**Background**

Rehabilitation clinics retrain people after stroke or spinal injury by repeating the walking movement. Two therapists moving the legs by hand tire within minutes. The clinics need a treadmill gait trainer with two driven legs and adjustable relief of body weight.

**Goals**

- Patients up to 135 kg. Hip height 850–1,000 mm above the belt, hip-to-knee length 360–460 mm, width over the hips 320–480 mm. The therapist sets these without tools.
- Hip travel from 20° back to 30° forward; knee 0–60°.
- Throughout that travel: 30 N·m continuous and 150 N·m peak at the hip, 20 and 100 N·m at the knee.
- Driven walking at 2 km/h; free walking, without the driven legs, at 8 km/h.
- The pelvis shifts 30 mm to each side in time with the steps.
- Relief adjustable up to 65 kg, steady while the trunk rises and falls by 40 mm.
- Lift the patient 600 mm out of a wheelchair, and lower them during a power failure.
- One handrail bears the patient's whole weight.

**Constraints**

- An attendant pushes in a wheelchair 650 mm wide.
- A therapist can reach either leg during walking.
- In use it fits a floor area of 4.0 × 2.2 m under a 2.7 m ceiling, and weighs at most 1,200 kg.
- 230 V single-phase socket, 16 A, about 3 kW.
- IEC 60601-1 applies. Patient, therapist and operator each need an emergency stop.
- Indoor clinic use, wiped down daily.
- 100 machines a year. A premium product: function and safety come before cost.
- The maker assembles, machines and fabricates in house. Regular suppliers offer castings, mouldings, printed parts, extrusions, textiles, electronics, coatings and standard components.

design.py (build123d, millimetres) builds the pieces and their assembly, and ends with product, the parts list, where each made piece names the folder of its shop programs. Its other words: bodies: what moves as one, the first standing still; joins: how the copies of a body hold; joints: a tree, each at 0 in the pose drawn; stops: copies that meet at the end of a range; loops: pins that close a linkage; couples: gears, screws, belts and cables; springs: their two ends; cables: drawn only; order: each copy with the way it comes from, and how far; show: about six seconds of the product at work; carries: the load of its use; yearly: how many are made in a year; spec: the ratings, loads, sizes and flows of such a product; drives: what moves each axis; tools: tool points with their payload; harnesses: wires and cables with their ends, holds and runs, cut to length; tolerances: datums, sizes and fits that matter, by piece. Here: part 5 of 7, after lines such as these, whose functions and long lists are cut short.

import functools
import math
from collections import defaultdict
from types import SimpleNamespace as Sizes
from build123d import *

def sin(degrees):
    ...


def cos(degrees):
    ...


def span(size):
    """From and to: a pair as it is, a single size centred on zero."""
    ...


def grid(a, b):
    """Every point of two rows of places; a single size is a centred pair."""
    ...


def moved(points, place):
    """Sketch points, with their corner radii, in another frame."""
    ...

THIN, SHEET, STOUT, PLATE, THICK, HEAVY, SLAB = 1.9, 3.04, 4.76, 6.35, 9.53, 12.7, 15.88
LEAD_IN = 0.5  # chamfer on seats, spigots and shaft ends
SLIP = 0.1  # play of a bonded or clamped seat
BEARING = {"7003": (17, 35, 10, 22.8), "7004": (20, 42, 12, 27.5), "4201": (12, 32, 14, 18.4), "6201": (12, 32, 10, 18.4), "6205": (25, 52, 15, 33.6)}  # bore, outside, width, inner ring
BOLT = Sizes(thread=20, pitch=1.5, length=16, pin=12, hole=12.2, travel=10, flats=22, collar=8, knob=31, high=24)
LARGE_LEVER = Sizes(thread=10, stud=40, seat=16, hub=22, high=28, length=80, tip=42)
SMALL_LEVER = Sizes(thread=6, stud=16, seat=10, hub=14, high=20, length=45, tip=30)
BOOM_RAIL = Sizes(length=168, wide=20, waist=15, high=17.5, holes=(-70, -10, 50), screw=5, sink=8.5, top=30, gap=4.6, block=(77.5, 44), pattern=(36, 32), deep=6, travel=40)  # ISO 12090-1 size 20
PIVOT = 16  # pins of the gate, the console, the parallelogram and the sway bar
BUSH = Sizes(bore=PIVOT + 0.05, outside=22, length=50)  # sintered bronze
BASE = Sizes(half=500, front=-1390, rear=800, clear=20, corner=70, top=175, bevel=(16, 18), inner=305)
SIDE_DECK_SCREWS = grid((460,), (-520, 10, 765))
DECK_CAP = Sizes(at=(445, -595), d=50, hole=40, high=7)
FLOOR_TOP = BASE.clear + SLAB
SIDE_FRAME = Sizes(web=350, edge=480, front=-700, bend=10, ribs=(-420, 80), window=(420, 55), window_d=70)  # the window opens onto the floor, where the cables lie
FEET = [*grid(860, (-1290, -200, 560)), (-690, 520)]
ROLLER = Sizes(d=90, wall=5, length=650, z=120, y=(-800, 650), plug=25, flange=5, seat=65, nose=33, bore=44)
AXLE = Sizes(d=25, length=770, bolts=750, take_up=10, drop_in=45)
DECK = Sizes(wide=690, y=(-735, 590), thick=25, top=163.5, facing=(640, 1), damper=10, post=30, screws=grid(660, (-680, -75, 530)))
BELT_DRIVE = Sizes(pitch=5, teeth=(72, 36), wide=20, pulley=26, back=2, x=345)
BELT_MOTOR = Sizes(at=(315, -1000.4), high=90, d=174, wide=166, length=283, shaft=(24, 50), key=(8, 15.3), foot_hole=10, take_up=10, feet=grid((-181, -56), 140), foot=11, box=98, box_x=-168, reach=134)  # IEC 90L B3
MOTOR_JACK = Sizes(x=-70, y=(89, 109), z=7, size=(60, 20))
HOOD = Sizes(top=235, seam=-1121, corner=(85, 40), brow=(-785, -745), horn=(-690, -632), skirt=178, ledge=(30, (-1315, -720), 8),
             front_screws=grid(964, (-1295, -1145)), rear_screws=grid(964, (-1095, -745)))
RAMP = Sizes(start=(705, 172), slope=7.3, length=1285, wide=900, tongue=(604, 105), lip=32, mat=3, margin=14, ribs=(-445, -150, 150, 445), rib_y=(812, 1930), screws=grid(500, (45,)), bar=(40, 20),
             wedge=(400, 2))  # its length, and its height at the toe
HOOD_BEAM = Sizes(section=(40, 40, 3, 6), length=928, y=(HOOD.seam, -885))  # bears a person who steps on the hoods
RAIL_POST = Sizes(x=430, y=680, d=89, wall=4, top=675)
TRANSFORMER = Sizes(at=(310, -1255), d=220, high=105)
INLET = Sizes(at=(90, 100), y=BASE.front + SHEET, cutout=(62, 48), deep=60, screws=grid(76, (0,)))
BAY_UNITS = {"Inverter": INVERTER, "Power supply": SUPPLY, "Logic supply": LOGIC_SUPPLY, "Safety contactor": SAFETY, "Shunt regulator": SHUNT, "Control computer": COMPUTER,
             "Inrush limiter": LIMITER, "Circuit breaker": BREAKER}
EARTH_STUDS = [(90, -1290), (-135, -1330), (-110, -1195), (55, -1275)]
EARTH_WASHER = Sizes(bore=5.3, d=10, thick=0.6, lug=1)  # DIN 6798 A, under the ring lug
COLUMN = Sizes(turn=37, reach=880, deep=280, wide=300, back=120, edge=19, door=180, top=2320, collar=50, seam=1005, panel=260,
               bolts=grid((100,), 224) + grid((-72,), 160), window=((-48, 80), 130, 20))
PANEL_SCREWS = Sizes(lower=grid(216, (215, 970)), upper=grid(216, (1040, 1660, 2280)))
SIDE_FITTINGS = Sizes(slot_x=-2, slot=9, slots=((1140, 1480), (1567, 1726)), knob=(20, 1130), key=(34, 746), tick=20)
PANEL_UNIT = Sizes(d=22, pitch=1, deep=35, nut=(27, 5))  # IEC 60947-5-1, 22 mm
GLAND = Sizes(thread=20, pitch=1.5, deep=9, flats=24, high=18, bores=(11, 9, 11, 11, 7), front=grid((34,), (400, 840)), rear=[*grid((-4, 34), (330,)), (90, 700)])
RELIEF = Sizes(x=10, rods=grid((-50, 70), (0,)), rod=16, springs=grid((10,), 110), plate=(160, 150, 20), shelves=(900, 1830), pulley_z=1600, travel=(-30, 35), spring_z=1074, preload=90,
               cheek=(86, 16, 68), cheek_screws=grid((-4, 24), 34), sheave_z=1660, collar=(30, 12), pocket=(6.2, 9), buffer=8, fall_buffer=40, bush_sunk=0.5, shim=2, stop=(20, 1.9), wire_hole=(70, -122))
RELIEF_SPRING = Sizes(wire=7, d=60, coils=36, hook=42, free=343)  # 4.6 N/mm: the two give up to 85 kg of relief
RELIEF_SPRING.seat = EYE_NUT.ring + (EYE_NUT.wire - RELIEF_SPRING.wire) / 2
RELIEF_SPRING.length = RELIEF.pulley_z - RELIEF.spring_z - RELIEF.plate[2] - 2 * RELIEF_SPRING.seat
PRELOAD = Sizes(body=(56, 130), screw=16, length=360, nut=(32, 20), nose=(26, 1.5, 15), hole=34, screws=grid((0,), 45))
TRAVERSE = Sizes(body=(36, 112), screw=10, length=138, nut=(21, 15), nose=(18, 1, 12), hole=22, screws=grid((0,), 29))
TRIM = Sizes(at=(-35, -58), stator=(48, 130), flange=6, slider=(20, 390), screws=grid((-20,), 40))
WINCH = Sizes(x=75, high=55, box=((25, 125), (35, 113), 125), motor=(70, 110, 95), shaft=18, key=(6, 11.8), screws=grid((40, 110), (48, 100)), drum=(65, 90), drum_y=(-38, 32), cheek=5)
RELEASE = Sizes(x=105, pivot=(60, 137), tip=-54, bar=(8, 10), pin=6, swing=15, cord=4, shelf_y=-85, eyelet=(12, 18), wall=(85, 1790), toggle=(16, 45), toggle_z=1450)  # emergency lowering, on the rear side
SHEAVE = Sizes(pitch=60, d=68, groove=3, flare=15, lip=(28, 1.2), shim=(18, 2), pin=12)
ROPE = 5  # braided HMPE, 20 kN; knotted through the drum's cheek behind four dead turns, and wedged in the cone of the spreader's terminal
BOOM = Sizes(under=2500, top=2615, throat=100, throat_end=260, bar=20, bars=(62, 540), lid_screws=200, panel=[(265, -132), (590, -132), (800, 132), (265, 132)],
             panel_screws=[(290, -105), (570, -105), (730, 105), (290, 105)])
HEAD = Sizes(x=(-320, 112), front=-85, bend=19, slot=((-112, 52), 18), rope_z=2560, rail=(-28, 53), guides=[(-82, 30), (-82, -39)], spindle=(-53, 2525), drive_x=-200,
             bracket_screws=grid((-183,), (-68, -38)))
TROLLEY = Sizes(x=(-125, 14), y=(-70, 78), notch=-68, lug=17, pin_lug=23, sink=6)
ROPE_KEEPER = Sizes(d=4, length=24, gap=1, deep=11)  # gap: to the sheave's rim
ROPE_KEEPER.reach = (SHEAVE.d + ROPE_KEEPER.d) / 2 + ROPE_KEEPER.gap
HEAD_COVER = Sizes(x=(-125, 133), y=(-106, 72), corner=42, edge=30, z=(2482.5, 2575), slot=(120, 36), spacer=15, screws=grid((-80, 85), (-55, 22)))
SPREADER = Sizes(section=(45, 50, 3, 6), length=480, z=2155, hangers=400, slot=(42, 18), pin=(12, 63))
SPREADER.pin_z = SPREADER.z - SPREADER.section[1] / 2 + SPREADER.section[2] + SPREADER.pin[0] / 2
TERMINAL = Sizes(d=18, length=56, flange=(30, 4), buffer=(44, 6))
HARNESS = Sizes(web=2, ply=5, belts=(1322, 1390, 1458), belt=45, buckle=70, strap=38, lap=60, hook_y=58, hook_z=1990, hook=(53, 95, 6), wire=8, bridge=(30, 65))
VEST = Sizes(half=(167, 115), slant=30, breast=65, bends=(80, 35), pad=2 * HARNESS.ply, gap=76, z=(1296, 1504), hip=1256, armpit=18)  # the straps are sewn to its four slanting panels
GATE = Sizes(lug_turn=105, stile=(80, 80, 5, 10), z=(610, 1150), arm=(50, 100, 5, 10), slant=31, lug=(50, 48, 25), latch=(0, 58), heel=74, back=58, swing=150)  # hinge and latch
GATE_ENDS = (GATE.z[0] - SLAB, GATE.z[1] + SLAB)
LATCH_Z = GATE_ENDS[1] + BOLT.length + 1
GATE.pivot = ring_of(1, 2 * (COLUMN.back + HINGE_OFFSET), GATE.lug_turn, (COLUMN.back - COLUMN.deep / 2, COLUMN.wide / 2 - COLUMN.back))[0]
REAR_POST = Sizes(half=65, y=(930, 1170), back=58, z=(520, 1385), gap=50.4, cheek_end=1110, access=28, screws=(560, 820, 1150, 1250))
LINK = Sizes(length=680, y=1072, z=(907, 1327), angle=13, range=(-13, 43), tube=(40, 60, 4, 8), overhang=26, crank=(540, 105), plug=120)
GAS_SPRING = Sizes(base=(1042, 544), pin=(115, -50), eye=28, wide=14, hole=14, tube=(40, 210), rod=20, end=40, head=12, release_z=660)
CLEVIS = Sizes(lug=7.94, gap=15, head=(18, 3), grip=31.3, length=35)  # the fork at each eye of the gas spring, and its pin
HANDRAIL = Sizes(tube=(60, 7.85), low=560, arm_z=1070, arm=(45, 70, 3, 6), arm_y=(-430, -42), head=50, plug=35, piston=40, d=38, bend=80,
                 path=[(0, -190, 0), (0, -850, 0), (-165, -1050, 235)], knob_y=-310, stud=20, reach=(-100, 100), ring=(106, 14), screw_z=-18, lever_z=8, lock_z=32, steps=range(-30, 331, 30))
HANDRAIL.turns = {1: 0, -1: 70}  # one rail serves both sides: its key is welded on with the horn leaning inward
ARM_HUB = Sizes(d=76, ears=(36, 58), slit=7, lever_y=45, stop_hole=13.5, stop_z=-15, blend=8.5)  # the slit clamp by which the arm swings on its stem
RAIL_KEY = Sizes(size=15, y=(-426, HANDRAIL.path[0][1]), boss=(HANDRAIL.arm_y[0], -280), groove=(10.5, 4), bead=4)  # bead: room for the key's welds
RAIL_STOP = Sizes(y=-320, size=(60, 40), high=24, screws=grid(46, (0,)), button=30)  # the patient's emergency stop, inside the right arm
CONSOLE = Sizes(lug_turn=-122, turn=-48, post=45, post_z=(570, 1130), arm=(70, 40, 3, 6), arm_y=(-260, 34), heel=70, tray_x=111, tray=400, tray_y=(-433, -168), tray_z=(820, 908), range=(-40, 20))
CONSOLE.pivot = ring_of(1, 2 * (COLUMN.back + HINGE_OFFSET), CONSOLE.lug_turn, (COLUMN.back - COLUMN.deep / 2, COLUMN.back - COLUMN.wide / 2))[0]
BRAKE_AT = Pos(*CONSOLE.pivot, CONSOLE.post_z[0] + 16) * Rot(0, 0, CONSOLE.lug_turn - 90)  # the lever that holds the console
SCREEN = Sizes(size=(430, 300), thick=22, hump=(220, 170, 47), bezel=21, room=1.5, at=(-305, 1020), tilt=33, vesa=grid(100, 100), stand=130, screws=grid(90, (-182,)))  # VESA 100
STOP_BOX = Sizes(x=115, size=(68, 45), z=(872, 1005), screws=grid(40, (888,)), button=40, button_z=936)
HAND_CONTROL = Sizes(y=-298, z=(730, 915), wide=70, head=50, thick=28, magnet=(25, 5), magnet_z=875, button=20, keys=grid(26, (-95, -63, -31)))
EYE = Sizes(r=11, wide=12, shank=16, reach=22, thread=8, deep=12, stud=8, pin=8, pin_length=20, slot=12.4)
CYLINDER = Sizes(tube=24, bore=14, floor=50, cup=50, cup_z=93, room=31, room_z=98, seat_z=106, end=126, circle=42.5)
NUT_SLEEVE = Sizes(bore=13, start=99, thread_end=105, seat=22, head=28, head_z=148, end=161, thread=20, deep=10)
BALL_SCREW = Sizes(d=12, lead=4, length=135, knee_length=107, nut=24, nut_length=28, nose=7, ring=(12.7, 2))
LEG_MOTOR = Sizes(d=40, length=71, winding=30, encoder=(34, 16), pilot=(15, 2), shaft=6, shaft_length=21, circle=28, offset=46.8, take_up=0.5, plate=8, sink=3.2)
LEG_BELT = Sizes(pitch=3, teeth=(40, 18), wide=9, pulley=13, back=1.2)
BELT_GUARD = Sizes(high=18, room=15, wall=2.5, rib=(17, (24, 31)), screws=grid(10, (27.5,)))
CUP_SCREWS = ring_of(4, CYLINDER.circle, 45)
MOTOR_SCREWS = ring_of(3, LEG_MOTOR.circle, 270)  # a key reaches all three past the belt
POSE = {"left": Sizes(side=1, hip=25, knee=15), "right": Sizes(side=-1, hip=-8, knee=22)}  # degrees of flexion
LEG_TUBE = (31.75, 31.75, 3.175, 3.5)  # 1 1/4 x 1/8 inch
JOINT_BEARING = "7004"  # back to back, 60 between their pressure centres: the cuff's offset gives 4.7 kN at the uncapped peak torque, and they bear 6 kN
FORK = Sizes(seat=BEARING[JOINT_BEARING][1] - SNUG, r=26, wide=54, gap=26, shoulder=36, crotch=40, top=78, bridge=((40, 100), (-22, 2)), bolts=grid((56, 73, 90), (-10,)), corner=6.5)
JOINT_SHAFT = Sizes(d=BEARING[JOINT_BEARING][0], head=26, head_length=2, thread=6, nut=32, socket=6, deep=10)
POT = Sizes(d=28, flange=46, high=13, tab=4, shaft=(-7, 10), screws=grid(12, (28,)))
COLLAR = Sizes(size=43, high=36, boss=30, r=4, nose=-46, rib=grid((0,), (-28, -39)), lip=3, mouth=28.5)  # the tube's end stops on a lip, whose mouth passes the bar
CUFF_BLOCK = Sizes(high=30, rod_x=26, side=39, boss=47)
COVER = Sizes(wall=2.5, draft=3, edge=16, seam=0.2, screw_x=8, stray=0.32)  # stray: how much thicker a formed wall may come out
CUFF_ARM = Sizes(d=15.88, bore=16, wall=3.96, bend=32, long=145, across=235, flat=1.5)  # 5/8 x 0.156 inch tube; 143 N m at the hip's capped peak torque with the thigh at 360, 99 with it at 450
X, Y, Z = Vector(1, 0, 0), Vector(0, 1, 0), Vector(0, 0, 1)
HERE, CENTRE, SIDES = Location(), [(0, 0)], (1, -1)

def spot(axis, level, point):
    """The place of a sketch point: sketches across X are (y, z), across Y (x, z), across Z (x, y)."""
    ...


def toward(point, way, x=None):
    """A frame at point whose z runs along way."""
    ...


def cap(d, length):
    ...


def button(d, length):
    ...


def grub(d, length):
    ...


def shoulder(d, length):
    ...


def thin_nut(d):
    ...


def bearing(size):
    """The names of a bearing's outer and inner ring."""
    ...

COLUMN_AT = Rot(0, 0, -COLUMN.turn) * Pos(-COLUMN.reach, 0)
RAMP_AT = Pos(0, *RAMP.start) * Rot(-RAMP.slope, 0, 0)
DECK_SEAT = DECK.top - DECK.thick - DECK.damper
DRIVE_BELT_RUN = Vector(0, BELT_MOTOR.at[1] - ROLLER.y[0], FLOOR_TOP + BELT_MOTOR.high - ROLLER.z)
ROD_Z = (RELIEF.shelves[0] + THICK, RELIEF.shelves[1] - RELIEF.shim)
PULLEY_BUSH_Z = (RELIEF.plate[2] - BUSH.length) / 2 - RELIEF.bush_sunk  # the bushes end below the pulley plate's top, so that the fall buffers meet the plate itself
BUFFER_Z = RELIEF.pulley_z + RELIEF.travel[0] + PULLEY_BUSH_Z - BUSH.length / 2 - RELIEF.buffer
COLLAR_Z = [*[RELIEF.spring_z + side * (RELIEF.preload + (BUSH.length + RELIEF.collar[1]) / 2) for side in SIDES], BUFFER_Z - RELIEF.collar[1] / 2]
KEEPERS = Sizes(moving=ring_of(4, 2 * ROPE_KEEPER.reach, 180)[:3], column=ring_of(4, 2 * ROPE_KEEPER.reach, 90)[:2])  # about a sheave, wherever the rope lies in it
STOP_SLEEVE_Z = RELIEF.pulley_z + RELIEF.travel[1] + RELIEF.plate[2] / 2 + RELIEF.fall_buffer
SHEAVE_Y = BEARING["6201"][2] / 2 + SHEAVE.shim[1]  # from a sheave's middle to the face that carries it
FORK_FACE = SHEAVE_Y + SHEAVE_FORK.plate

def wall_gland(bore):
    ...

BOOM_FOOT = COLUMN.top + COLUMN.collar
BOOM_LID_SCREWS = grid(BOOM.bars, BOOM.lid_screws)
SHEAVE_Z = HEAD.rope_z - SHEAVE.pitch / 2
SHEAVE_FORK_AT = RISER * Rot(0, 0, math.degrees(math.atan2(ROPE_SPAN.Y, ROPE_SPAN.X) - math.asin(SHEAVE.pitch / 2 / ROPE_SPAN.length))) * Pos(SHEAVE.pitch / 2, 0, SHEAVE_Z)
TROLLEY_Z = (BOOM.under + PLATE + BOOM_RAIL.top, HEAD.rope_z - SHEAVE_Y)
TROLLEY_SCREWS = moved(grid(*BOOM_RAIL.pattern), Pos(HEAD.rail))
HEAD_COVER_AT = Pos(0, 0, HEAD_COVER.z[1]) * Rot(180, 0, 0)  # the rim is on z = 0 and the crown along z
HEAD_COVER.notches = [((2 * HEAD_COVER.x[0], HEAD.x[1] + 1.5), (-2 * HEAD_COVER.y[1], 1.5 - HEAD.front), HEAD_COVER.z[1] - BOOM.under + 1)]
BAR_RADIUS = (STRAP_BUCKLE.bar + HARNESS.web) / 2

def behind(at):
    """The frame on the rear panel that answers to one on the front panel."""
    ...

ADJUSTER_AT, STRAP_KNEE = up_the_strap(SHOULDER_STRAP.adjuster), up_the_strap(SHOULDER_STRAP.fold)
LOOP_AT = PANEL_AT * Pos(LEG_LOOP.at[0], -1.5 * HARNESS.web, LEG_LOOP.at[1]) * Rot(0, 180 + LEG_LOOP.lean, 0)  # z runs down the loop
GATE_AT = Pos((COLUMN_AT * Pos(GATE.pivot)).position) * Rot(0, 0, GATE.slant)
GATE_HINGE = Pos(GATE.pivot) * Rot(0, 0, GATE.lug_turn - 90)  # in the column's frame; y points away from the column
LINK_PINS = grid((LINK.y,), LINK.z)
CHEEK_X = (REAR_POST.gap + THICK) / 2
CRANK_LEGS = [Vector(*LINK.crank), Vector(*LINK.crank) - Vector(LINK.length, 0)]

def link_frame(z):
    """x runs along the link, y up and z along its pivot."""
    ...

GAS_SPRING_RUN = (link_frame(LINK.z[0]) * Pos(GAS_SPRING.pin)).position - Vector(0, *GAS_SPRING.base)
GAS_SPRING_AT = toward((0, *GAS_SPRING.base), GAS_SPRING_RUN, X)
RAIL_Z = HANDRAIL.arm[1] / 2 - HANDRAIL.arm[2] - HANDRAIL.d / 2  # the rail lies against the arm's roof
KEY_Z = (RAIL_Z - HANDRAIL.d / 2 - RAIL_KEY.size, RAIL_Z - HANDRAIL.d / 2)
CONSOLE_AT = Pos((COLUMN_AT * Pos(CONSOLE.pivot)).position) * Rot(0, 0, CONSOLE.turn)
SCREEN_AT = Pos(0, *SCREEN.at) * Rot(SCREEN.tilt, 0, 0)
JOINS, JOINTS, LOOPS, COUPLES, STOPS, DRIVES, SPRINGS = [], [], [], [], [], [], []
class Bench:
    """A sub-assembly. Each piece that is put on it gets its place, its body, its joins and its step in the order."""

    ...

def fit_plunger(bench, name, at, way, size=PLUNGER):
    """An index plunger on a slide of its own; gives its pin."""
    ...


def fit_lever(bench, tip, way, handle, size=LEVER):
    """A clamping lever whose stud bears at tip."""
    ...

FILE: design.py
def fit_rail(bench, kind, s, name, moves, **more):
    """A ball rail with its carriage, screwed down on the bench's xy plane."""
    bench.put(f"{kind} rail")
    carriage = bench.on(moves).also(f"{kind} carriage")
    for x in s.holes:
        bench.screws(cap(s.screw, {3: 8, 4: 16, 5: 16}[s.screw]), Z, s.high - s.sink, [(x, 0)])
        if abs(x) < s.block[0] / 2 + s.screw:
            bench.steps[-1]["aside"] = {carriage: [-math.copysign(s.travel, x) * c for c in bench.way(X)]}
    bench.joint(name, "slide", moves, (0, 0, s.top), X, range=[-s.travel, s.travel], **more)


machine = Bench("machine")


def facing(side):
    """As drawn for the left side, turned about for the right."""
    return Rot(0, 0, 90 - 90 * side)


def flipped(side):
    """As drawn for the left side, turned over for the right."""
    return Rot(0, 90 - 90 * side, 0)


def fit_roller(name, y):
    """A roller on its axle; gives its tube and its pulley."""
    roller = machine.aside(name, name, toward((0, y, ROLLER.z), X, Y))
    driven, pulley, rings = y == ROLLER.y[0], None, []
    tube = roller.put("Roller tube")
    ends = [(toward((0, 0, side * ROLLER.length / 2), Z * side), driven and side > 0, Z * side) for side in SIDES]
    hubs = [roller.put("Driving hub" if long else "Roller hub", at, way, weld=tube) for at, long, way in ends]
    outer, inner = bearing("6205")
    for hub, (at, long, way) in zip(hubs, ends):
        at = at * Pos(0, 0, (ROLLER.nose if long else ROLLER.flange) - BEARING["6205"][2])
        roller.put(outer, at, way, press=hub)
        rings.append(roller.on("frame").also(inner, at))
    if driven:
        pulley = roller.put("Roller pulley", Pos(0, 0, BELT_DRIVE.x), press=hubs[0], glue=hubs[0])
    roller.on("frame").put("Roller axle", press=rings)
    running_gear.take(roller, X * AXLE.length)
    machine.joint(name, "hinge", name, (0, y, ROLLER.z), -X)
    return tube, pulley


# The welded base
floor = machine.put("Floor plate", Pos(0, 0, BASE.clear))
frames = {}
for side, hand in ((1, "Left"), (-1, "Right")):
    frames[side] = machine.put(f"{hand} side frame", weld=floor)
    machine.several("Frame rib", [Pos(0, y) * facing(side) for y in SIDE_FRAME.ribs], X * side, weld=[floor, frames[side]])
    machine.put("Handrail post", Pos(side * RAIL_POST.x, RAIL_POST.y), weld=[floor, frames[side]])
    machine.put("End rib", Pos(0, BASE.rear - PLATE / 2) * facing(side), Y, weld=[floor, frames[side]])
    machine.put("Axle bracket", Pos(side * AXLE.bolts / 2, ROLLER.y[0] + (AXLE.d + SLAB) / 2) * facing(side) * Pos(0, -SLAB / 2), weld=floor)
machine.several("Deck post", [Pos(p) for p in DECK.screws], weld=floor)
motor_bed = machine.on(at=Pos(*BELT_MOTOR.at, FLOOR_TOP))
motor_bed.put("Jack lug", Pos(MOTOR_JACK.x, 0), weld=floor)
ramp_seat = machine.on(at=RAMP_AT * Pos(0, 0, -RAMP.mat))
ramp_seat.put("Ramp bar", Pos(0, RAMP.screws[0][1], -STOUT), weld=list(frames.values()))
plinth = machine.put("Plinth wall", COLUMN_AT, weld=floor)
machine.put("Plinth top", COLUMN_AT * Pos(0, 0, BASE.top), weld=[plinth, frames[-1]])
bay_front = machine.put("Bay front", weld=floor)
for side, hand in ((1, "Left"), (-1, "Right")):
    bay = machine.put(f"{hand} bay wall", weld=[floor, bay_front])
    machine.put("Hood ledge", Pos(side * (BASE.half - SHEET - HOOD.ledge[0] / 2), 0, HOOD.top - SHEET), weld=bay)
    machine.put("Hood corner", Pos(0, 0, HOOD.top - SHEET / 2) * flipped(side), weld=bay)
machine.several("Levelling foot", [Pos(p) for p in FEET], -Z)

# Deck, rollers and belt drive
running_gear = machine.aside("belt with deck and rollers")
walking_belt = running_gear.put("Walking belt", toward((0, ROLLER.y[0], ROLLER.z), X, -Z))
deck = running_gear.aside("deck")
deck.put("Deck facing", Pos(0, 0, DECK.top), glue=deck.put("Running deck", Pos(0, 0, DECK.top - DECK.thick)))
running_gear.take(deck, X * AXLE.length)
front_tube, roller_pulley = fit_roller("front roller", ROLLER.y[0])
rear_tube, _ = fit_roller("rear roller", ROLLER.y[1])
machine.several("Deck damper", [Pos(*p, DECK_SEAT) for p in DECK.screws])
machine.take(running_gear, [Y * -AXLE.drop_in, Z * 300])
machine.screws(button(6, 45), Z, DECK.top, DECK.screws)
motor_unit = motor_bed.aside("belt motor and pulley")
belt_motor = [motor_unit.put("Belt motor"), motor_unit.on("belt rotor").also("Belt motor shaft")]
motor_pulley = motor_unit.on("belt rotor").put("Motor pulley", toward((BELT_DRIVE.x - BELT_MOTOR.at[0], 0, BELT_MOTOR.high), X, Y), X, press=belt_motor[1], glue=belt_motor[1])
machine.take(motor_unit)
motor_bed.joint("belt rotor", "hinge", "belt rotor", (0, 0, BELT_MOTOR.high), -X)
drive_belt = machine.put("Drive belt", toward((BELT_DRIVE.x, ROLLER.y[0], ROLLER.z), X, DRIVE_BELT_RUN.cross(X)), "wound")  # over the end of the axle, which is still loose
machine.screws(cap(10, 40), Y * 45, ROLLER.y[0] + AXLE.d / 2 + SLAB, grid(AXLE.bolts, (ROLLER.z,)))
machine.screws(cap(10, 160), Y, BASE.rear, grid(AXLE.bolts, (ROLLER.z,)))
motor_bed.screws(cap(8, 40), Y * 50, BELT_MOTOR.wide / 2 + 40, [(MOTOR_JACK.x, MOTOR_JACK.z)])
motor_bed.screws(cap(8, 25), Z, BELT_MOTOR.foot, BELT_MOTOR.feet)  # with the belt drawn taut
COUPLES.append({"follows": "belt rotor", "drive": "front roller", "between": [motor_pulley, roller_pulley], "belt": drive_belt})
COUPLES.append({"follows": "rear roller", "drive": "front roller", "between": [rear_tube, front_tube], "belt": walking_belt})
DRIVES.append({"joint": "front roller", "by": belt_motor, "rated": 20, "peak": 40, "speed": 3400, "brake": False})  # 10 km/h

# Mains units
machine.put("Transformer", Pos(*TRANSFORMER.at, FLOOR_TOP))
machine.screws(cap(8, 40), Z, FLOOR_TOP + 25, [TRANSFORMER.at])
for name, unit in BAY_UNITS.items():
    machine.put(name, Pos(*unit.at, FLOOR_TOP))
    machine.screws(cap(5, 12), Z, FLOOR_TOP + 2, moved(unit.screws, Pos(unit.at)))
machine.put("Mains inlet", Pos(spot(Y, INLET.y, INLET.at)), -Y)
machine.screws(button(4, 8), -Y, INLET.y - 3, moved(INLET.screws, Pos(INLET.at)))
machine.several("Earth lock washer", [Pos(*p, FLOOR_TOP) for p in EARTH_STUDS])
earth_screws = machine.screws(cap(5, 12), Z, FLOOR_TOP + EARTH_WASHER.thick + EARTH_WASHER.lug, EARTH_STUDS)


def close_treadmill():
    for side, hand in ((1, "Left"), (-1, "Right")):
        machine.put(f"{hand} side deck", way=Z * RAIL_POST.top)
        machine.screws(button(5, 10), Z, BASE.top, [(side * x, y) for x, y in SIDE_DECK_SCREWS])
    machine.put("Deck cap", Pos(*DECK_CAP.at, BASE.top), glue="Left side deck-1")
    hood = machine.aside("rear hood")
    lid = hood.put("Rear hood")
    hood.several("Hood cheek", [Pos(side * (BASE.inner + SHEET / 2), 0) for side in SIDES], -Z, weld=lid)
    hood.several("Hood beam", [Pos(0, y, HOOD.top - SHEET - HOOD_BEAM.section[1] / 2) for y in HOOD_BEAM.y], -Z, weld=lid)
    machine.take(hood)
    machine.put("Front hood", Pos(0, 0, HOOD.top))
    machine.screws("Earth lock washer", Z, HOOD.top, HOOD.front_screws + HOOD.rear_screws)  # they bite through the coat and earth the hoods
    machine.screws(button(5, 10), Z, HOOD.top + EARTH_WASHER.thick, HOOD.front_screws + HOOD.rear_screws)
    ramp = machine.aside("ramp")
    plate = ramp.put("Ramp plate", ramp_seat.frame)
    ramp.several("Ramp rib", [Pos(x, 0) for x in RAMP.ribs], -Z, weld=plate)
    mat = ramp.put("Ramp mat", ramp_seat.frame, glue=plate)
    ramp.several("Ramp wedge", [Pos(side * (BASE.inner + RAMP.wide / 2) / 2, 0) for side in SIDES], glue=mat)
    machine.take(ramp)
    ramp_seat.screws(button(6, 16), Z, 0, RAMP.screws)


def fit_wheel(bench, name, way, piece="Sheave", size="6201", forked=False):
    """A sheave with its bearing about the bench's z, and a shim toward each face that carries it; gives the level of the lower face."""
    half, shim = BEARING[size][2] / 2, SHEAVE.shim[1]
    wheel = bench.aside(name, name)
    outer, inner = bearing(size)
    wheel.put(outer, Pos(0, 0, -half), press=wheel.put(piece))
    wheel.on(bench.body).also(inner, Pos(0, 0, -half))
    wheel.on(bench.body).put("Shim ring", Pos(0, 0, -half - shim), -Z)
    if forked:
        wheel.on(bench.body).put("Shim ring", Pos(0, 0, half))
    bench.take(wheel, way)
    bench.joint(name, "hinge", name)
    return -half - shim


def fit_sheave(bench, name, at):
    """A sheave of the trolley on its pin; the frame's z points away from the face that carries it."""
    on = bench.on(at=at)
    face = fit_wheel(on, name, Z * 40)
    on.screws(shoulder(SHEAVE.pin, BEARING["6201"][2] + SHEAVE.shim[1]), Z * 40, face)


def fit_keepers(bench, places, face, cheek, way):
    """Pins in the cheek under the bench's xy plane, which reach across the sheave's rim to the other cheek."""
    bench.several("Rope keeper", [Pos(*p, -face - ROPE_KEEPER.gap - ROPE_KEEPER.length) for p in places], way, press=cheek)

def fit_spindle_drive(bench, kind, slide, nut_z, way, **rating):
    """A bought spindle drive along the bench's z, whose nut moves the slide."""
    name = f"{slide} spindle"
    motor = bench.put(f"{kind} motor", way=way)
    screw = bench.on(name).also(f"{kind} spindle")
    nut = bench.on(slide).also(f"{kind} nut", Pos(0, 0, nut_z))
    bench.joint(name, "hinge", name)
    COUPLES.append({"follows": name, "drive": slide, "ratio": -90, "between": [screw, nut], "unit": True})
    DRIVES.append({"joint": slide, "by": [motor, screw], **rating})


# The welded column
column = machine.aside("column", at=COLUMN_AT)
shell, HINGE_LUGS, GLANDS, DOOR = column.put("Column shell"), {}, {}, X * 400
column.put("Lower shelf", Pos(0, 0, RELIEF.shelves[0]), -Z, weld=shell)
upper_shelf = column.put("Upper shelf", Pos(0, 0, RELIEF.shelves[1]), weld=shell)
board_plate = column.put("Board plate", way=-Z, weld=shell)
column.put("Bolting flange", Pos(0, 0, BASE.top), -Z, weld=shell)
column.put("Tapped flange", Pos(0, 0, COLUMN.top - SLAB), weld=shell)
for hinge, turn, (low, high) in ((GATE.pivot, GATE.lug_turn, GATE_ENDS), (CONSOLE.pivot, CONSOLE.lug_turn, CONSOLE.post_z)):
    lugs = column.on(at=Pos(hinge) * Rot(0, 0, turn - 90))
    HINGE_LUGS[hinge] = lugs.several("Hinge lug", [Pos(0, 0, low - BUSH.length / 2), Pos(0, 0, high + BUSH.length / 2)], Y, weld=shell)
column.on(at=GATE_HINGE).put("Latch plate", Pos(0, 0, LATCH_Z), Y, weld=[shell, HINGE_LUGS[GATE.pivot][1]])
column.put("Brake tab", BRAKE_AT, weld=HINGE_LUGS[CONSOLE.pivot][0])
for piece, at in (("Lowering knob", SIDE_FITTINGS.knob), ("Key switch", SIDE_FITTINGS.key)):
    column.screws(piece, -Y, -COLUMN.wide / 2, [at])
    column.screws("Panel nut", Y * 100, PLATE - COLUMN.wide / 2, [at], [DOOR])
column.screws("Cord eyelet", Y, COLUMN.wide / 2, [RELEASE.wall], press=shell)
column.screws("Cord eyelet", Z * -30, RELIEF.shelves[1], [(RELEASE.x, RELEASE.shelf_y)], [Y * 30, DOOR], press=upper_shelf)
for at, bore in zip(GLAND.front + GLAND.rear, GLAND.bores):
    side = 1 if at in GLAND.rear else -1
    GLANDS[at], = column.screws(wall_gland(bore), Y * side, side * COLUMN.wide / 2, [at])

# The relief unit: two plates on guide rods, with the springs between them
relief = column.aside("relief unit")
pulley, anchor = relief.on("relief", Pos(0, 0, RELIEF.pulley_z)), relief.on("preload", Pos(0, 0, RELIEF.spring_z))
half = RELIEF.plate[2] / 2
pulley_plate = pulley.put("Pulley plate")
pulley_bushes = pulley.several("Bronze bush", [Pos(*p, PULLEY_BUSH_Z) for p in RELIEF.rods], press=pulley_plate)
cheek = pulley.put("Sheave cheek", Pos(RELIEF.x, RELIEF.cheek_screws[1][1], half))
tackle = relief.on("relief", toward((RELIEF.x, 0, RELIEF.sheave_z), -Y, X))
cheek_face = fit_wheel(tackle, "moving sheave", Z * 40, "Moving sheave", "4201", forked=True)
fit_keepers(tackle, KEEPERS.moving, cheek_face, cheek, Z * 40)
pulley.put("Sheave cheek", Pos(RELIEF.x, RELIEF.cheek_screws[0][1], half), -Y)
cheek_back = cheek_face - RELIEF.cheek[1]
tackle.screws(shoulder(SHEAVE.pin, round(-2 * cheek_back)), Z, cheek_back)
tackle.screws(thin_nut(10), -Z, cheek_back)
pulley.screws(cap(8, 35), -Z, -half, RELIEF.cheek_screws)
for k, (x, y) in enumerate(RELIEF.springs):
    coil, low, high = relief.aside(f"relief spring {k + 1}", "preload", Pos(x, y)), RELIEF.spring_z + half, RELIEF.pulley_z - half
    spring = coil.put("Relief spring", Pos(0, 0, low + RELIEF_SPRING.seat))
    for body, z, way in (("preload", low, Z), ("relief", high, -Z)):
        coil.on(body).put("Eye nut", toward((0, 0, z), way, Y), X)
        hook = z + way.Z * (RELIEF_SPRING.seat + (RELIEF_SPRING.d - RELIEF_SPRING.wire) / 2)
        coil.steps[-1]["turn"] = {"at": coil.point(0, 0, hook), "axis": coil.way(X.cross(way)), "angle": 106}  # in at the hook's mouth, and round to its crown
    relief.take(coil, -Z)
    SPRINGS.append({"copy": spring, "from": ["preload", coil.point(0, 0, low + RELIEF_SPRING.seat)], "to": ["relief", coil.point(0, 0, high - RELIEF_SPRING.seat)]})
pulley.screws(cap(10, 30), Z, half, RELIEF.springs)
spring_plate = anchor.put("Spring plate", way=-Z)
anchor.screws(cap(10, 30), -Z, -half, RELIEF.springs)
spring_bushes = anchor.several("Bronze bush", [Pos(p) for p in RELIEF.rods], -Z, press=spring_plate)
for at in RELIEF.rods:
    rod_stops = relief.several("Stop collar", [Pos(*at, z) * Rot(0, 0, -90) for z in COLLAR_Z], -Y)
    buffer = relief.put("Relief buffer", Pos(*at, BUFFER_Z), -Y, glue=rod_stops[2])
for at, rod in zip(RELIEF.rods, relief.several("Relief rod", [Pos(*p, ROD_Z[0]) for p in RELIEF.rods])):
    fall_buffer = relief.put("Fall buffer", Pos(*at, STOP_SLEEVE_Z))
    relief.put("Stop sleeve", Pos(*at, STOP_SLEEVE_Z), glue=[rod, fall_buffer])
    relief.put("Rod shim", Pos(*at, ROD_Z[1]))  # takes up what welding leaves between the shelves
for slide, z, travel, ends in (("relief", RELIEF.pulley_z, RELIEF.travel, [[pulley_bushes[1], buffer], [pulley_plate, fall_buffer]]),
                               ("preload", RELIEF.spring_z, 2 * RELIEF.preload, [[spring_bushes[1], stop] for stop in rod_stops[1::-1]])):
    relief.joint(slide, "slide", slide, (*RELIEF.rods[0], z), range=span(travel))
    STOPS.extend({"joint": slide, "at": end, "between": pair} for end, pair in zip(span(travel), ends))
relief.screws(grub(6, 16), -Y, RELIEF.pocket[1] - RELIEF.rod / 2 - 16, [(x, z) for x, _ in RELIEF.rods for z in COLLAR_Z])

# Winch and drives
hoist = column.aside("winch", at=Pos(0, 0, RELIEF.shelves[1] + THICK))
winch = [hoist.put("Winch gear motor"), hoist.on("winch").also("Winch shaft")]
hoist.on("winch lever").also("Winch lever", Pos(RELEASE.x, *RELEASE.pivot))
hoist.joint("emergency lowering", "hinge", "winch lever", (RELEASE.x, *RELEASE.pivot), X, range=[0, RELEASE.swing], holds_by="hand")
drum = hoist.on("winch").put("Winch drum", toward((WINCH.x, 0, WINCH.high), Y, X), -Y)
hoist.on("winch").screws(grub(8, 20), X, WINCH.x + WINCH.key[1] - 3 * SLIP + 20, [(0, WINCH.high)])
hoist.joint("winch", "hinge", "winch", (WINCH.x, 0, WINCH.high), -Y, range=[-380, 1160])  # at its top, with the relief on its lower buffers, the spreader stays 4 under the head cover
DRIVES.append({"joint": "winch", "by": winch, "rated": 70, "peak": 110, "speed": 84, "brake": True})
column.take(relief, X)
column.screws(cap(8, 25), Z * 30, RELIEF.shelves[1] + THICK, RELIEF.rods, [DOOR])
column.screws(cap(8, 25), Z * -30, RELIEF.shelves[0], RELIEF.rods, [DOOR])
preload = column.on(at=Pos(RELIEF.x, 0, RELIEF.shelves[0]))
fit_spindle_drive(preload, "Preload", "preload", RELIEF.spring_z - half - RELIEF.shelves[0], [Z * -(PRELOAD.length + 20), DOOR], rated=2500, peak=3500, speed=8,
                  brake=True)
preload.screws(cap(4, 16), Z * 20, THICK, PRELOAD.screws, [DOOR])
trim = [column.put("Trim stator", Pos(*TRIM.at, RELIEF.shelves[1] + THICK), [Z * 12, DOOR]), column.on("relief").also("Trim slider", Pos(*TRIM.at, RELIEF.pulley_z + half))]
column.screws(cap(5, 12), Z * 180, RELIEF.shelves[1] + THICK + TRIM.flange, moved(TRIM.screws, Pos(TRIM.at)), [DOOR])
column.on("relief").screws(cap(8, 35), -Z, RELIEF.pulley_z - half, [TRIM.at])
DRIVES.append({"joint": "relief", "by": trim, "rated": 120, "peak": 400, "speed": 500, "brake": False})
column.take(hoist, [Z * 10, Y * -30, DOOR])
column.screws(cap(8, 25), Z * -30, RELIEF.shelves[1], WINCH.screws, [Y * -20, DOOR])
column.on("relief").put("Pulley pointer", Pos(SIDE_FITTINGS.slot_x, 0, RELIEF.pulley_z), -Y, glue=pulley_plate)
column.on("preload").put("Relief pointer", Pos(SIDE_FITTINGS.slot_x, 0, RELIEF.spring_z), [Y * -15, Z * 85, Y * -300], glue=spring_plate)
machine.take(column)
column = machine.on(at=COLUMN_AT)
for x, y in COLUMN.bolts:
    column.screws(cap(12, 30), Z * 50, BASE.top + SLAB, [(x, y)], [Y * -y, DOOR])

# The boom
boom = machine.aside("boom")
neck = boom.on(at=COLUMN_AT)
wall = neck.put("Boom wall")
stand = neck.aside("sheave stand")  # reamed in line before it is welded into the boom
flange = stand.put("Bolting flange", Pos(0, 0, BOOM_FOOT), weld=wall)
brackets = stand.several("Sheave bracket", [SHEAVE_FORK_AT * Pos(0, y) for y in span(SHEAVE_Y + FORK_FACE)], weld=flange)
neck.take(stand, -Z)
throat = neck.put("Boom throat", way=-Z, weld=[wall, flange])
head_wall = boom.put("Head wall", weld=wall)
boom.put("Boom floor", Pos(0, 0, BOOM.under), weld=[wall, throat, head_wall])
neck.several("Boom bar", [Pos(x, 0, BOOM.top - SHEET) for x in BOOM.bars], weld=wall)
crown = neck.on(at=SHEAVE_FORK_AT * toward((0, 0, 0), -Y, X))
fit_keepers(crown, KEEPERS.column, fit_wheel(crown, "column sheave", Y, forked=True), brackets[1], Z * -40)
crown.screws("Load pin", Z * 55, FORK_FACE)
crown.screws(thin_nut(10), Z * -40, -FORK_FACE)
cover = boom.aside("head cover")
cover.several("Cover spacer", [Pos(*p, BOOM.under - HEAD_COVER.spacer) for p in HEAD_COVER.screws], glue=cover.put("Head cover", HEAD_COVER_AT))
boom.take(cover, -Z)
boom.screws(button(4, 25), -Z, HEAD_COVER.z[0] - COVER.stray, HEAD_COVER.screws)
fit_rail(boom.on(at=Pos(*HEAD.rail, BOOM.under + PLATE)), "Boom", BOOM_RAIL, "traverse", "traverse")
trolley = boom.aside("trolley", "traverse")
trolley.put("Rope keeper", toward((ROPE_KEEPER.reach - SHEAVE.pitch / 2, SHEAVE_Y + ROPE_KEEPER.deep, SHEAVE_Z), -Y), -Y, press=trolley.put("Trolley"))
fit_sheave(trolley, "outlet sheave", toward((-SHEAVE.pitch / 2, 0, SHEAVE_Z), -Y))
trolley.on("frame").put("Traverse bracket", way=-X)
traverse = trolley.on("frame", toward((HEAD.drive_x, *HEAD.spindle), X, Z))
fit_spindle_drive(traverse, "Traverse", "traverse", TROLLEY.x[0] - HEAD.drive_x, -Z, rated=1300, peak=2000, speed=150, brake=True)  # 135 kg pull with 1060 N; the brake holds 3.7 kN
traverse.screws(cap(4, 16), Z * 30, 8, TRAVERSE.screws)
boom.take(trolley)
boom.screws(cap(5, 12), Z, BOOM.under + PLATE + 6, HEAD.bracket_screws)
boom.on("traverse").screws(cap(BOOM_RAIL.screw, 16), Z, TROLLEY_Z[1] - TROLLEY.sink, TROLLEY_SCREWS)
for name, at in zip(("turning sheave", "keeper sheave"), HEAD.guides):
    fit_sheave(boom.on("traverse"), name, Pos(*at, HEAD.rope_z))
neck.put("Boom panel", Pos(0, 0, BOOM.under), -Z)
neck.screws(button(5, 10), -Z, BOOM.under - THIN, BOOM.panel_screws)
column.put("Column collar", Pos(0, 0, COLUMN.top))
machine.take(boom)
column.screws(cap(12, 80), Z, BOOM_FOOT + SLAB, COLUMN.bolts)
CORD_Y = COLUMN.wide / 2 + RELEASE.toggle[0]


def fit_column_panel(piece, screws):
    column.put(piece, Pos(COLUMN.deep / 2, 0), [X * 80, Y * -400])
    column.screws(button(5, 10), X * 80, COLUMN.deep / 2 + THIN, screws)


def close_column():
    fit_column_panel("Upper column panel", PANEL_SCREWS.upper)
    column.put("Boom lid", Pos(0, 0, BOOM.top))
    column.screws(button(5, 10), Z, BOOM.top, BOOM_LID_SCREWS)
    column.put("Cord pull", Pos(RELEASE.wall[0], CORD_Y, RELEASE.toggle_z), -Z)


def hang_harness():
    h, high = HARNESS, SPREADER.section[1] / 2
    sling = machine.aside("spreader and harness", "spreader")
    bar = sling.put("Spreader bar", Pos(0, 0, SPREADER.z))
    pins = [sling.put("Hanger pin", Pos(side * SPREADER.hangers / 2, 0, SPREADER.pin_z), X * side, weld=bar) for side in SIDES]
    terminal = sling.put("Rope terminal", Pos(0, 0, SPREADER.z - high), -Z)
    sling.put("Spreader buffer", Pos(0, 0, SPREADER.z + high), press=terminal, glue=bar)
    straps = []
    for side, pin in zip(SIDES, pins):
        sling.put("Spreader plug", toward((side * SPREADER.length / 2, 0, SPREADER.z), X * side, Y), X * side, press=bar)
        hanger = facing(side) * Pos(SPREADER.hangers / 2, 0)
        hooks = sling.several("Karabiner", [hanger * Pos(0, end * h.hook_y, h.hook_z) for end in SIDES], -Z)
        legs = sling.put("Hanger strap", hanger, "threaded", tie=[pin, *hooks])  # sewn eyes, clipped into the karabiners
        sling.put("Hanger bridge", hanger, X * side, sew=legs)
        for piece, hook, at in zip(("Mirrored shoulder strap", "Shoulder strap"), hooks, (behind(ADJUSTER_AT), ADJUSTER_AT)):
            panel = sling.on(at=facing(side) * at)
            adjuster = panel.put("Strap adjuster", Pos(0, -BAR_RADIUS), -Y)
            sling.put(piece, facing(side), "threaded", tie=[hook, adjuster])
            straps.append(panel.put("Vest strap", way="threaded", tie=adjuster))
    vest = sling.put("Harness vest", way="wound", sew=sling.put("Vest lining", way="wound", sew=straps))
    for z in h.belts[::-1]:
        belt = sling.put("Harness belt", Pos(0, 0, z), -Z, sew=vest)
        sling.put("Harness buckle", Pos(0, -VEST.half[1] - h.web, z), -Y, sew=belt)
    for piece, side, at in (("Leg loop", 1, LOOP_AT), ("Right leg loop", -1, behind(LOOP_AT))):
        panel = sling.on(at=facing(side) * at)
        socket = panel.put("Loop buckle", Pos(0, -BAR_RADIUS) * flipped(-1), -Y)
        tongue = panel.also("Loop tongue", Pos(0, -BAR_RADIUS))
        panel.put("Loop tab", way="threaded", tie=socket, sew=belt)
        under = sling.put(piece, way="threaded", tie=tongue, sew=belt)
        for ply in ("Groin pad", "Groin pad lining"):
            under = sling.put(ply, facing(side), "threaded", sew=under)
    machine.take(sling, -Y)
    machine.on("traverse").joint("hoist", "cord", "spreader", (0, 0, SHEAVE_Z), -Z)
    COUPLES.append({"follows": "hoist", "drive": "winch", "ratio": math.pi * (WINCH.drum[0] + ROPE) / 360, "drum": drum})


def rope_way():
    """From the drum round the moving sheave, over the column's sheave and through the trolley to the spreader."""
    r, down, up = SHEAVE.pitch / 2, [0, 0, -1], [0, 0, 1]
    (x, y), aim = HEAD.guides[0], crown.way(X)
    return [["frame", column.point(RELIEF.x + r, 0, RELIEF.shelves[1] + THICK + WINCH.high), down],
            ["relief", column.point(RELIEF.x + r, 0, RELIEF.sheave_z), down], ["relief", column.point(RELIEF.x, 0, RELIEF.sheave_z - r), column.way(-X)],
            ["relief", column.point(RELIEF.x - r, 0, RELIEF.sheave_z), up], ["frame", crown.point(-r, 0, 0), up],
            ["frame", crown.point(0, r, 0), aim], ["traverse", [x + r * aim[1], y - r * aim[0], HEAD.rope_z], aim],
            ["traverse", [x, 0, HEAD.rope_z], [1, 0, 0]], ["traverse", [-r, 0, HEAD.rope_z], [1, 0, 0]], ["traverse", [0, 0, SHEAVE_Z], down],
            ["spreader", [0, 0, SPREADER.z - SPREADER.section[1] / 2 + TERMINAL.length], down]]


def cord_way():
    """From the winch's lever through the eyelets in the upper shelf and the wall to the pull on the column's rear side."""
    r, (x, z), down = RELEASE, RELEASE.wall, [0, 0, -1]
    return [["winch lever", hoist.point(r.x, r.tip + r.bar[1] / 2, r.pivot[1]), down], ["frame", column.point(r.x, r.shelf_y, RELIEF.shelves[1]), down],
            ["frame", column.point(r.x, r.shelf_y / 2, z), column.way(Y)], ["frame", column.point(x, (COLUMN.wide - PLATE) / 2, z), column.way(Y)],
            *[["frame", column.point(x, CORD_Y, level), down] for level in (z - 25, r.toggle_z)]]


def bowden_way():
    """From the knob on the rear post to the valve in the gas spring's rod."""
    valve = (GAS_SPRING_AT * Pos(0, -GAS_SPRING.rod / 2, GAS_SPRING.end - GAS_SPRING.head / 2)).position
    return [["gate", [0, REAR_POST.y[0] - PLATE + PANEL_UNIT.deep, GAS_SPRING.release_z], [0, 1, 0]], ["gas rod", list(valve), list(Plane(GAS_SPRING_AT).y_dir)]]


LEG_DOWN = {"left hip": -POSE["left"].hip}  # the left handrail is lowered past a hanging leg
# Legs that are set for a tall patient fold, to clear the belt at the lift's lowest and the handrail as the gate swings
LEGS_FOLDED = {f"{name} {joint}": angle - getattr(pose, joint) for name, pose in POSE.items() for joint, angle in (("hip", -12), ("knee", 65))}


def fit_hinge_pin(body, hinge, z, way):
    """A bush in the column's lower or upper lug, and the pin through it."""
    column.put("Bronze bush", Pos(*hinge, z + way.Z * BUSH.length / 2), way, press=HINGE_LUGS[hinge][way.Z > 0])
    return column.on(body).screws(shoulder(PIVOT, BUSH.length), way, z, [hinge])


HANDRAILS = {}


def fit_handrail(name, side):
    """The therapist sets the rail to the patient's hands, about level with the hips, where the thighs swing under its horn; the upper holes lower it for walking without the orthosis."""
    h = HANDRAIL
    post = machine.on(at=Pos(side * RAIL_POST.x, RAIL_POST.y))
    post.put("Post ring", Pos(0, 0, BASE.top), rests=f"{'Left' if side > 0 else 'Right'} side deck-1")
    rail = post.aside(name, name)
    stem = rail.put("Handrail stem")
    crown = rail.put("Stem cap", Pos(0, 0, h.arm_z), weld=stem)
    top = rail.aside(f"{name} arm", f"{name} arm", Pos(0, 0, h.arm_z + h.arm[1] / 2))
    arm = top.put("Handrail arm" if side > 0 else "Right handrail arm")
    hub = top.put("Arm hub", way=Y, weld=arm)
    top.put("Knob boss", way=-Y, weld=arm)
    top.put("Arm mouth", Pos(0, h.arm_y[0] - SHEET / 2), -Y, weld=arm)
    keyed = top.aside(f"{name} grip", f"{name} grip")
    grip = keyed.on(at=Pos(0, 0, RAIL_Z) * Rot(0, h.turns[side], 0))
    key = keyed.put("Rail key", way=-Z, weld=grip.put("Handrail"))
    top.take(keyed, -Y)
    knob, = top.screws("Star knob", -Z, KEY_Z[0] + RAIL_KEY.groove[1] - h.stud, [(0, h.knob_y)])
    fit_lever(top, (ARM_HUB.ears[0] / 2 - LARGE_LEVER.stud, ARM_HUB.lever_y, 0), X, -Z, LARGE_LEVER)
    if side < 0:
        stop = top.on(at=toward((h.arm[0] / 2, RAIL_STOP.y, 0), X, Y))
        stop.put("Rail stop box")
        stop.also("Rail stop button", Pos(0, 0, RAIL_STOP.high))
        stop.screws(cap(4, 16), Z, RAIL_STOP.high / 2, RAIL_STOP.screws)
    rail.take(top)
    limit, = Bench(rail.name, top.frame, top.body, rail.steps).screws(grub(8, 16), X, ARM_HUB.d / 2, [(0, ARM_HUB.stop_z)], glue=hub)
    rail.put("Stem plug", Pos(0, 0, h.arm_z + h.arm[1]), press=stem)
    swing = round(math.degrees(math.asin(ARM_HUB.stop_hole / h.tube[0]) - math.asin(8 / h.tube[0])), 1)  # the rails are then 700 to 1020 apart at their bends
    rail.joint(f"{name} width", "hinge", top.body, (0, 0, h.arm_z + h.arm[1] / 2), Z * side, range=[-swing, swing], holds_by=[hub, stem])
    top.joint(f"{name} reach", "slide", keyed.body, (0, h.knob_y, RAIL_Z), -Y, range=list(h.reach), holds_by=[knob, key])
    STOPS.extend({"joint": f"{name} width", "at": end, "between": [limit, stem]} for end in (-swing, swing))
    STOPS.extend({"joint": f"{name} reach", "at": end, "between": [knob, key]} for end in h.reach)
    head = rail.on("frame").put("Post head", Pos(0, 0, RAIL_POST.top) * Rot(0, 0, -90), -Z)
    piston = rail.put("Post piston", Pos(0, 0, h.low), -Z, glue=stem)
    post.take(rail)
    for s in SIDES:  # with these out, the handrail lifts off and frees the side deck
        post.screws(button(6, 12), Y * (40 * s), s * RAIL_POST.d / 2, [(0, RAIL_POST.top + h.screw_z)])
    fit_lever(post, (0, -h.tube[0] / 2, RAIL_POST.top + h.lever_z), -Y, -Z, SMALL_LEVER)  # takes up the play
    pin = fit_plunger(post, f"{name} lock", (0, -h.tube[0] / 2 - LEAD_IN - BOLT.length, RAIL_POST.top + h.lock_z), -Y, BOLT)
    travel = [RAIL_POST.top + h.head - h.arm_z + PLATE, RAIL_POST.top - h.plug - h.low - h.piston]
    post.joint(name, "slide", name, (0, 0, RAIL_POST.top), range=travel, holds_by=[pin, stem], after={f"{name} lock": BOLT.travel, **(LEG_DOWN if side > 0 else {})})
    STOPS.extend({"joint": name, "at": end, "between": [piece, head]} for end, piece in zip(travel, (crown, piston)))
    HANDRAILS[side] = Sizes(bench=top, arm=arm, knob=knob, last=pin)


def fit_console():
    c, top = CONSOLE, CONSOLE.tray_z[1]
    desk = machine.aside("console", "console", CONSOLE_AT)
    arm = desk.put("Console arm", Pos(0, 0, c.tray_z[0] - c.arm[1] / 2))
    upright = desk.put("Console post", weld=[arm, desk.put("Console heel", Pos(0, 0, c.tray_z[0]), weld=arm)])
    shelf = desk.on(at=Pos(c.tray_x, 0))
    tray = shelf.put("Console tray", weld=arm)
    shelf.put("Keyboard shelf", Pos(0, 0, top - 32), weld=tray)
    shelf.put("Tray lid", weld=tray)
    stop = shelf.on(at=Pos(STOP_BOX.x, c.tray_y[1]))
    stop.put("Stop box", way=Y)
    stop.also("Stop button", toward((0, 0, STOP_BOX.button_z), -Y))
    stop.screws(cap(4, 10), -Y, -SHEET, STOP_BOX.screws)
    screen = shelf.aside("screen and stand")
    screen.put("Screen stand")
    panel = screen.on(at=SCREEN_AT)
    panel.also("Screen glass", glue=panel.put("Screen case"))
    panel.screws(cap(4, 10), Z * -14, -SCREEN.hump[2] - SHEET, SCREEN.vesa)
    shelf.take(screen)
    shelf.screws(button(4, 8), Z * 30, top + SHEET, SCREEN.screws)
    pendant = shelf.aside("hand control", at=Pos(c.tray / 2, HAND_CONTROL.y))
    control = pendant.put("Hand control")
    pendant.also("Hand stop button", Pos(HAND_CONTROL.button / 2 + 1, 0, HAND_CONTROL.z[1]))
    pendant.put("Holding magnet", toward((0, 0, HAND_CONTROL.magnet_z), X), -X, glue=control, magnet=tray)
    shelf.take(pendant, X * 40)
    machine.take(desk, Vector(*desk.way(-Y)))
    for way, z in zip((-Z, Z), c.post_z):
        pin, = fit_hinge_pin("console", c.pivot, z, way)
    column.joint("console", "hinge", "console", (*c.pivot, c.post_z[1]), range=list(c.range), holds_by=[fit_lever(column.on(at=BRAKE_AT), (c.post / 2, 0, 0), X, -Z), upright])
    return pin


def fit_clevis_pin(bench, at, then=()):
    """The pin through a fork that is centred on a frame, with its head toward z, and its circlip."""
    fork, face = bench.on(at=at), CLEVIS.gap / 2 + CLEVIS.lug
    fork.screws("Clevis pin", Z, face)
    fork.screws("Circlip", Z * -30, face - CLEVIS.grip, then=then)


def fit_gate():
    p, out = REAR_POST, Vector(0, -cos(LINK.angle), sin(LINK.angle))
    gate = machine.aside("gate", "gate")
    foot = gate.put("Post foot", Pos(0, 0, p.z[0]))
    gate.several("Post lug", [toward((x, *GAS_SPRING.base), X, Y) for x in span(CLEVIS.gap + CLEVIS.lug)], weld=foot)
    cheeks = [gate.put(f"{hand} post cheek", Pos(side * CHEEK_X, 0), weld=foot) for side, hand in ((1, "Left"), (-1, "Right"))]
    housing = gate.put("Post shell", weld=foot)
    gate.put("Post cap", Pos(0, 0, p.z[1]), weld=[housing, *cheeks])
    arms = gate.several("Gate arm", [GATE_AT * Pos(0, 0, z + s * GATE.arm[1] / 2) for z, s in zip(GATE.z, SIDES)], -X, weld=housing)
    stile = gate.put("Gate stile", GATE_AT, weld=arms)
    caps = [gate.put("Stile cap", COLUMN_AT * GATE_HINGE * Pos(0, 0, z), way, weld=stile) for z, way in ((GATE_ENDS[0], -Z), (GATE.z[1], Z))]

    lower = gate.aside("lower link and gas spring", "lower link", link_frame(LINK.z[0]))
    link = lower.put("Lower link")
    lower.several("Link lug", [toward((*GAS_SPRING.pin, z), -Z, X) for z in span(CLEVIS.gap + CLEVIS.lug)], -Y, weld=link)
    lower.several("Bronze bush", [HERE, Pos(LINK.length, 0)], press=link)
    strut = Bench(lower.name, GAS_SPRING_AT, "gas rod", lower.steps)
    lock = [strut.put("Gas spring rod", way=-Z), strut.on("gas tube").also("Gas spring tube", toward((0, 0, GAS_SPRING_RUN.length), -Z, X))]
    fit_clevis_pin(lower, Pos(GAS_SPRING.pin))
    gate.take(lower, -Y)
    fit_clevis_pin(gate, toward((0, *GAS_SPRING.base), X, Y), [X * -300])
    upper = gate.aside("upper link", "upper link", link_frame(LINK.z[1]))
    legs = [upper.put("Upper link", toward((0, 0, 0), Z, CRANK_LEGS[0]))]
    legs.append(upper.put("Upper link nose", nose := toward((LINK.length, 0, 0), Z, CRANK_LEGS[1]), X, weld=legs[0]))
    for x, leg in zip((0, LINK.length), legs):
        upper.put("Bronze bush", Pos(x, 0), press=leg)
    upper.on(at=nose).screws("Black plug", Y, LINK.tube[1] / 2, [(LINK.plug, 0)], press=legs[1])
    gate.take(upper, -Y)
    gate.screws(shoulder(PIVOT, 60), X, -p.gap / 2, LINK_PINS)
    gate.screws(thin_nut(12), X * -15, -p.gap / 2 - THICK, LINK_PINS, [Y * -300])
    lid = gate.aside("post front", at=Pos(0, p.y[0]))
    front = lid.put("Post front")
    lid.screws("Lift release", -Y, -PLATE, [(0, GAS_SPRING.release_z)])
    lid.screws("Panel nut", Y, 0, [(0, GAS_SPRING.release_z)])
    gate.take(lid, out * LINK.length)
    gate.screws(button(5, 16), -Y, p.y[0] - PLATE, grid(2 * CHEEK_X, p.screws))

    hinge = column.on(at=GATE_HINGE)
    machine.take(gate, Vector(*hinge.way(Y)))
    for way, z in zip((-Z, Z), GATE_ENDS):
        fit_hinge_pin("gate", GATE.pivot, z, way)
    latch = fit_plunger(hinge, "gate latch", (*GATE.latch, LATCH_Z), Z, BOLT)
    lift = [a - LINK.angle for a in LINK.range]
    column.joint("gate", "hinge", "gate", (*GATE.pivot, GATE.z[1]), range=[0, GATE.swing], holds_by=[latch, caps[1]],
                 after={"gate latch": BOLT.travel, **LEGS_FOLDED, "left handrail lock": BOLT.travel, "left handrail": -HANDRAIL.steps[-1], "lift": lift[1]})
    # The harness goes down to the wheelchair with the orthosis swung aside, or its leg loops would meet the thigh cuffs
    next(joint for joint in JOINTS if joint["name"] == "winch")["after"] = {**JOINTS[-1]["after"], "gate": GATE.swing}
    STOPS.extend({"joint": "gate", "at": a, "between": [caps[1], shell]} for a in (0, GATE.swing))
    # The gas spring balances the orthosis within a hand's force and locks it at any height, with the hips 745 to 1360 above the belt; for walking it is set free
    gate.joint("lift", "hinge", "lower link", (0, *LINK_PINS[0]), -X, range=lift, holds_by=lock, after=LEGS_FOLDED)
    gate.joint("upper link", "hinge", "upper link", (0, *LINK_PINS[1]), -X)
    lower.joint("pelvis level", "hinge", "pelvis", (LINK.length, 0, 0))
    upper.loop("pelvis", (LINK.length, 0, 0), Z)
    gate.joint("gas rod", "hinge", "gas rod", (0, *GAS_SPRING.base), X)
    strut.joint("gas tube", "slide", "gas tube", (0, 0, GAS_SPRING.tube[1]))
    strut.on("gas tube").loop("lower link", (0, 0, GAS_SPRING_RUN.length), X)
    STOPS.extend({"joint": "lift", "at": a, "between": [link, front]} for a in lift)


ACTUATORS = {}


def fit_eye(bench, name, at, way, onto):
    eye = bench.aside(name, at=at)
    eye.put("Needle bearing", Rot(0, 90, 0), X, press=eye.put("Drive eye", glue=onto))
    bench.take(eye, way)

def build_drive(name, parent, child, base, tip, axis, ball_set=("Ball nut", "Ball screw"), buffered=False, **rating):
    """A ball screw drive from a pivot on the parent's body to one on the child; the motor lies to the side of (tip - base) x axis."""
    reach = Vector(*tip) - Vector(*base)
    case = parent.aside(f"{name} drive", f"{name} cylinder", toward(base, reach, axis))
    nut, screw, rotor = (case.on(f"{name} {part}") for part in ("nut", "screw", "rotor"))
    belt_at, motor_at = Pos(0, 0, NUT_SLEEVE.head_z - LEG_BELT.pulley / 2), Pos(0, LEG_MOTOR.offset, CYLINDER.end)
    hub = nut.put("Nut sleeve")
    wheel = nut.put("Nut pulley", belt_at, -Z, press=hub, glue=hub)
    case.put("Motor plate", Pos(0, 0, CYLINDER.end), -Z)
    outer, inner = bearing("7003")
    rings = []
    for z in (CYLINDER.seat_z + BEARING["7003"][2], CYLINDER.seat_z):
        rings.append(case.put(outer, Pos(0, 0, z), -Z))
        nut.also(inner, Pos(0, 0, z), press=hub)
    nut.screws("Lock nut", -Z, CYLINDER.seat_z, glue=hub)
    cylinder = case.put("Guide cylinder", way=-Z, press=rings)
    case.screws(cap(4, 40), -Z, CYLINDER.cup_z, CUP_SCREWS)
    motor = [case.put("Servo stator", motor_at, -Z), rotor.also("Servo rotor", motor_at)]
    case.screws(cap(3, 10), Z, CYLINDER.end + LEG_MOTOR.plate - LEG_MOTOR.sink, moved(MOTOR_SCREWS, motor_at))
    pinion = rotor.put("Servo pulley", Pos(0, LEG_MOTOR.offset) * belt_at, glue=motor[1])
    belt = case.put("Servo belt", belt_at, "wound")  # it goes on together with the small pulley
    case.put("Belt guard", Pos(0, 0, CYLINDER.end + LEG_MOTOR.plate))
    case.screws(cap(3, 25), Z, CYLINDER.end + LEG_MOTOR.plate + BELT_GUARD.high, BELT_GUARD.screws)
    pair = [nut.put(ball_set[0], Pos(0, 0, NUT_SLEEVE.end), glue=hub), screw.also(ball_set[1], Pos(0, 0, reach.length - EYE.reach))]
    sensor = case.put("Force sensor", way=-Z, glue=cylinder)
    # The eye is turned, within half a turn, until its pin is square to the motor; the nut then locks it with 6 kN, twice the drive's peak
    case.put(thin_nut(EYE.thread), Pos(0, 0, EYE.reach) * Rot(0, 0, 90), -Z, glue=sensor)
    fit_eye(case, f"{name} cylinder eye", HERE, -Z, sensor)
    if buffered:
        screw.put("Buffer ring", Pos(0, 0, reach.length - EYE.reach), press=pair[1])
    fit_eye(screw, f"{name} screw eye", toward((0, 0, reach.length), -Z, X), Z, pair[1])
    parent.joint(case.body, "hinge", case.body, base, axis)
    case.joint(screw.body, "slide", screw.body, (0, 0, NUT_SLEEVE.end))
    case.joint(nut.body, "hinge", nut.body, (0, 0, CYLINDER.end))
    case.joint(rotor.body, "hinge", rotor.body, motor_at.position)
    screw.loop(child, (0, 0, reach.length), X)
    COUPLES.append({"follows": nut.body, "drive": screw.body, "ratio": -360 / BALL_SCREW.lead, "between": pair, "unit": True})
    COUPLES.append({"follows": rotor.body, "drive": nut.body, "between": [pinion, wheel], "belt": belt})
    # Rated at the full lever; at the ends of a range the lever is up to a third shorter
    DRIVES.append({"joint": name, "by": motor, "brake": False, **rating})
    ACTUATORS[name] = Sizes(bench=case, motor=motor[0], sensor=sensor, cylinder=cylinder)
    return case


LEGS = {}


def fit_pivot(fixed, moving, fork, link, side, pot_way, way, screw_side):
    """A hip or knee: two bearings in the fork, the link on its shaft, and the potentiometer, which it gives."""
    outer, inner = bearing(JOINT_BEARING)
    near, far = (toward((s * FORK.wide / 2, 0, 0), X * -s) for s in (side, -side))
    link = moving.put(link, way=way)
    unit = moving.aside(f"{moving.body} shaft")  # the far bearing comes last, so that an anvil reaches the link through its seat
    shaft = unit.put("Joint shaft", toward((0, 0, 0), X * side), press=link)
    unit.on(fixed.body).put(outer, near, X * -side, press=fork)
    unit.also(inner, near, press=shaft)
    moving.take(unit, X * side)
    fixed.put(outer, far, X * -side, press=fork)
    moving.also(inner, far, press=shaft)
    moving.screws("Joint nut", X * -side, -side * FORK.wide / 2)
    moving.screws(grub(6, 8), Y * screw_side, screw_side * (JOINT_SHAFT.d / 2 + 8))
    pot = fixed.on(at=toward((side * FORK.wide / 2, 0, 0), X * side, pot_way.cross(X * side)))
    body = pot.put("Potentiometer")
    pot.on(moving.body).also("Potentiometer shaft", glue=shaft)
    pot.screws(cap(3, 10), Z, POT.tab, POT.screws)
    return link, body


def fit_cuff_block(bench, z, side, way):
    clamp = bench.on(at=toward((0, 0, z), Z, X * side))
    clamp.put("Cuff block", way=way)
    clamp.screws(grub(6, 6), -X, -LEG_TUBE[0] / 2 - 6)


def fit_lock(bench, name, z):
    """The stop screw and the plunger of a telescope."""
    return bench.screws(cap(5, 12), X, COLLAR.size / 2, [(0, z)])[0], fit_plunger(bench, f"{name} lock", (0, COLLAR.boss, z), Y)


def fit_arm(bench, z, y, side):
    """A bent arm in its clamp, with its cross leg at y."""
    way = Y * math.copysign(1, y)
    arm = bench.put("Cuff arm", toward((side * CUFF_BLOCK.rod_x, y, z), (X * side).cross(way), X * side), way)
    fit_lever(bench, (side * (CUFF_BLOCK.rod_x + CUFF_ARM.d / 2 - CUFF_ARM.flat), 0, z), X * side, -Z)
    return arm
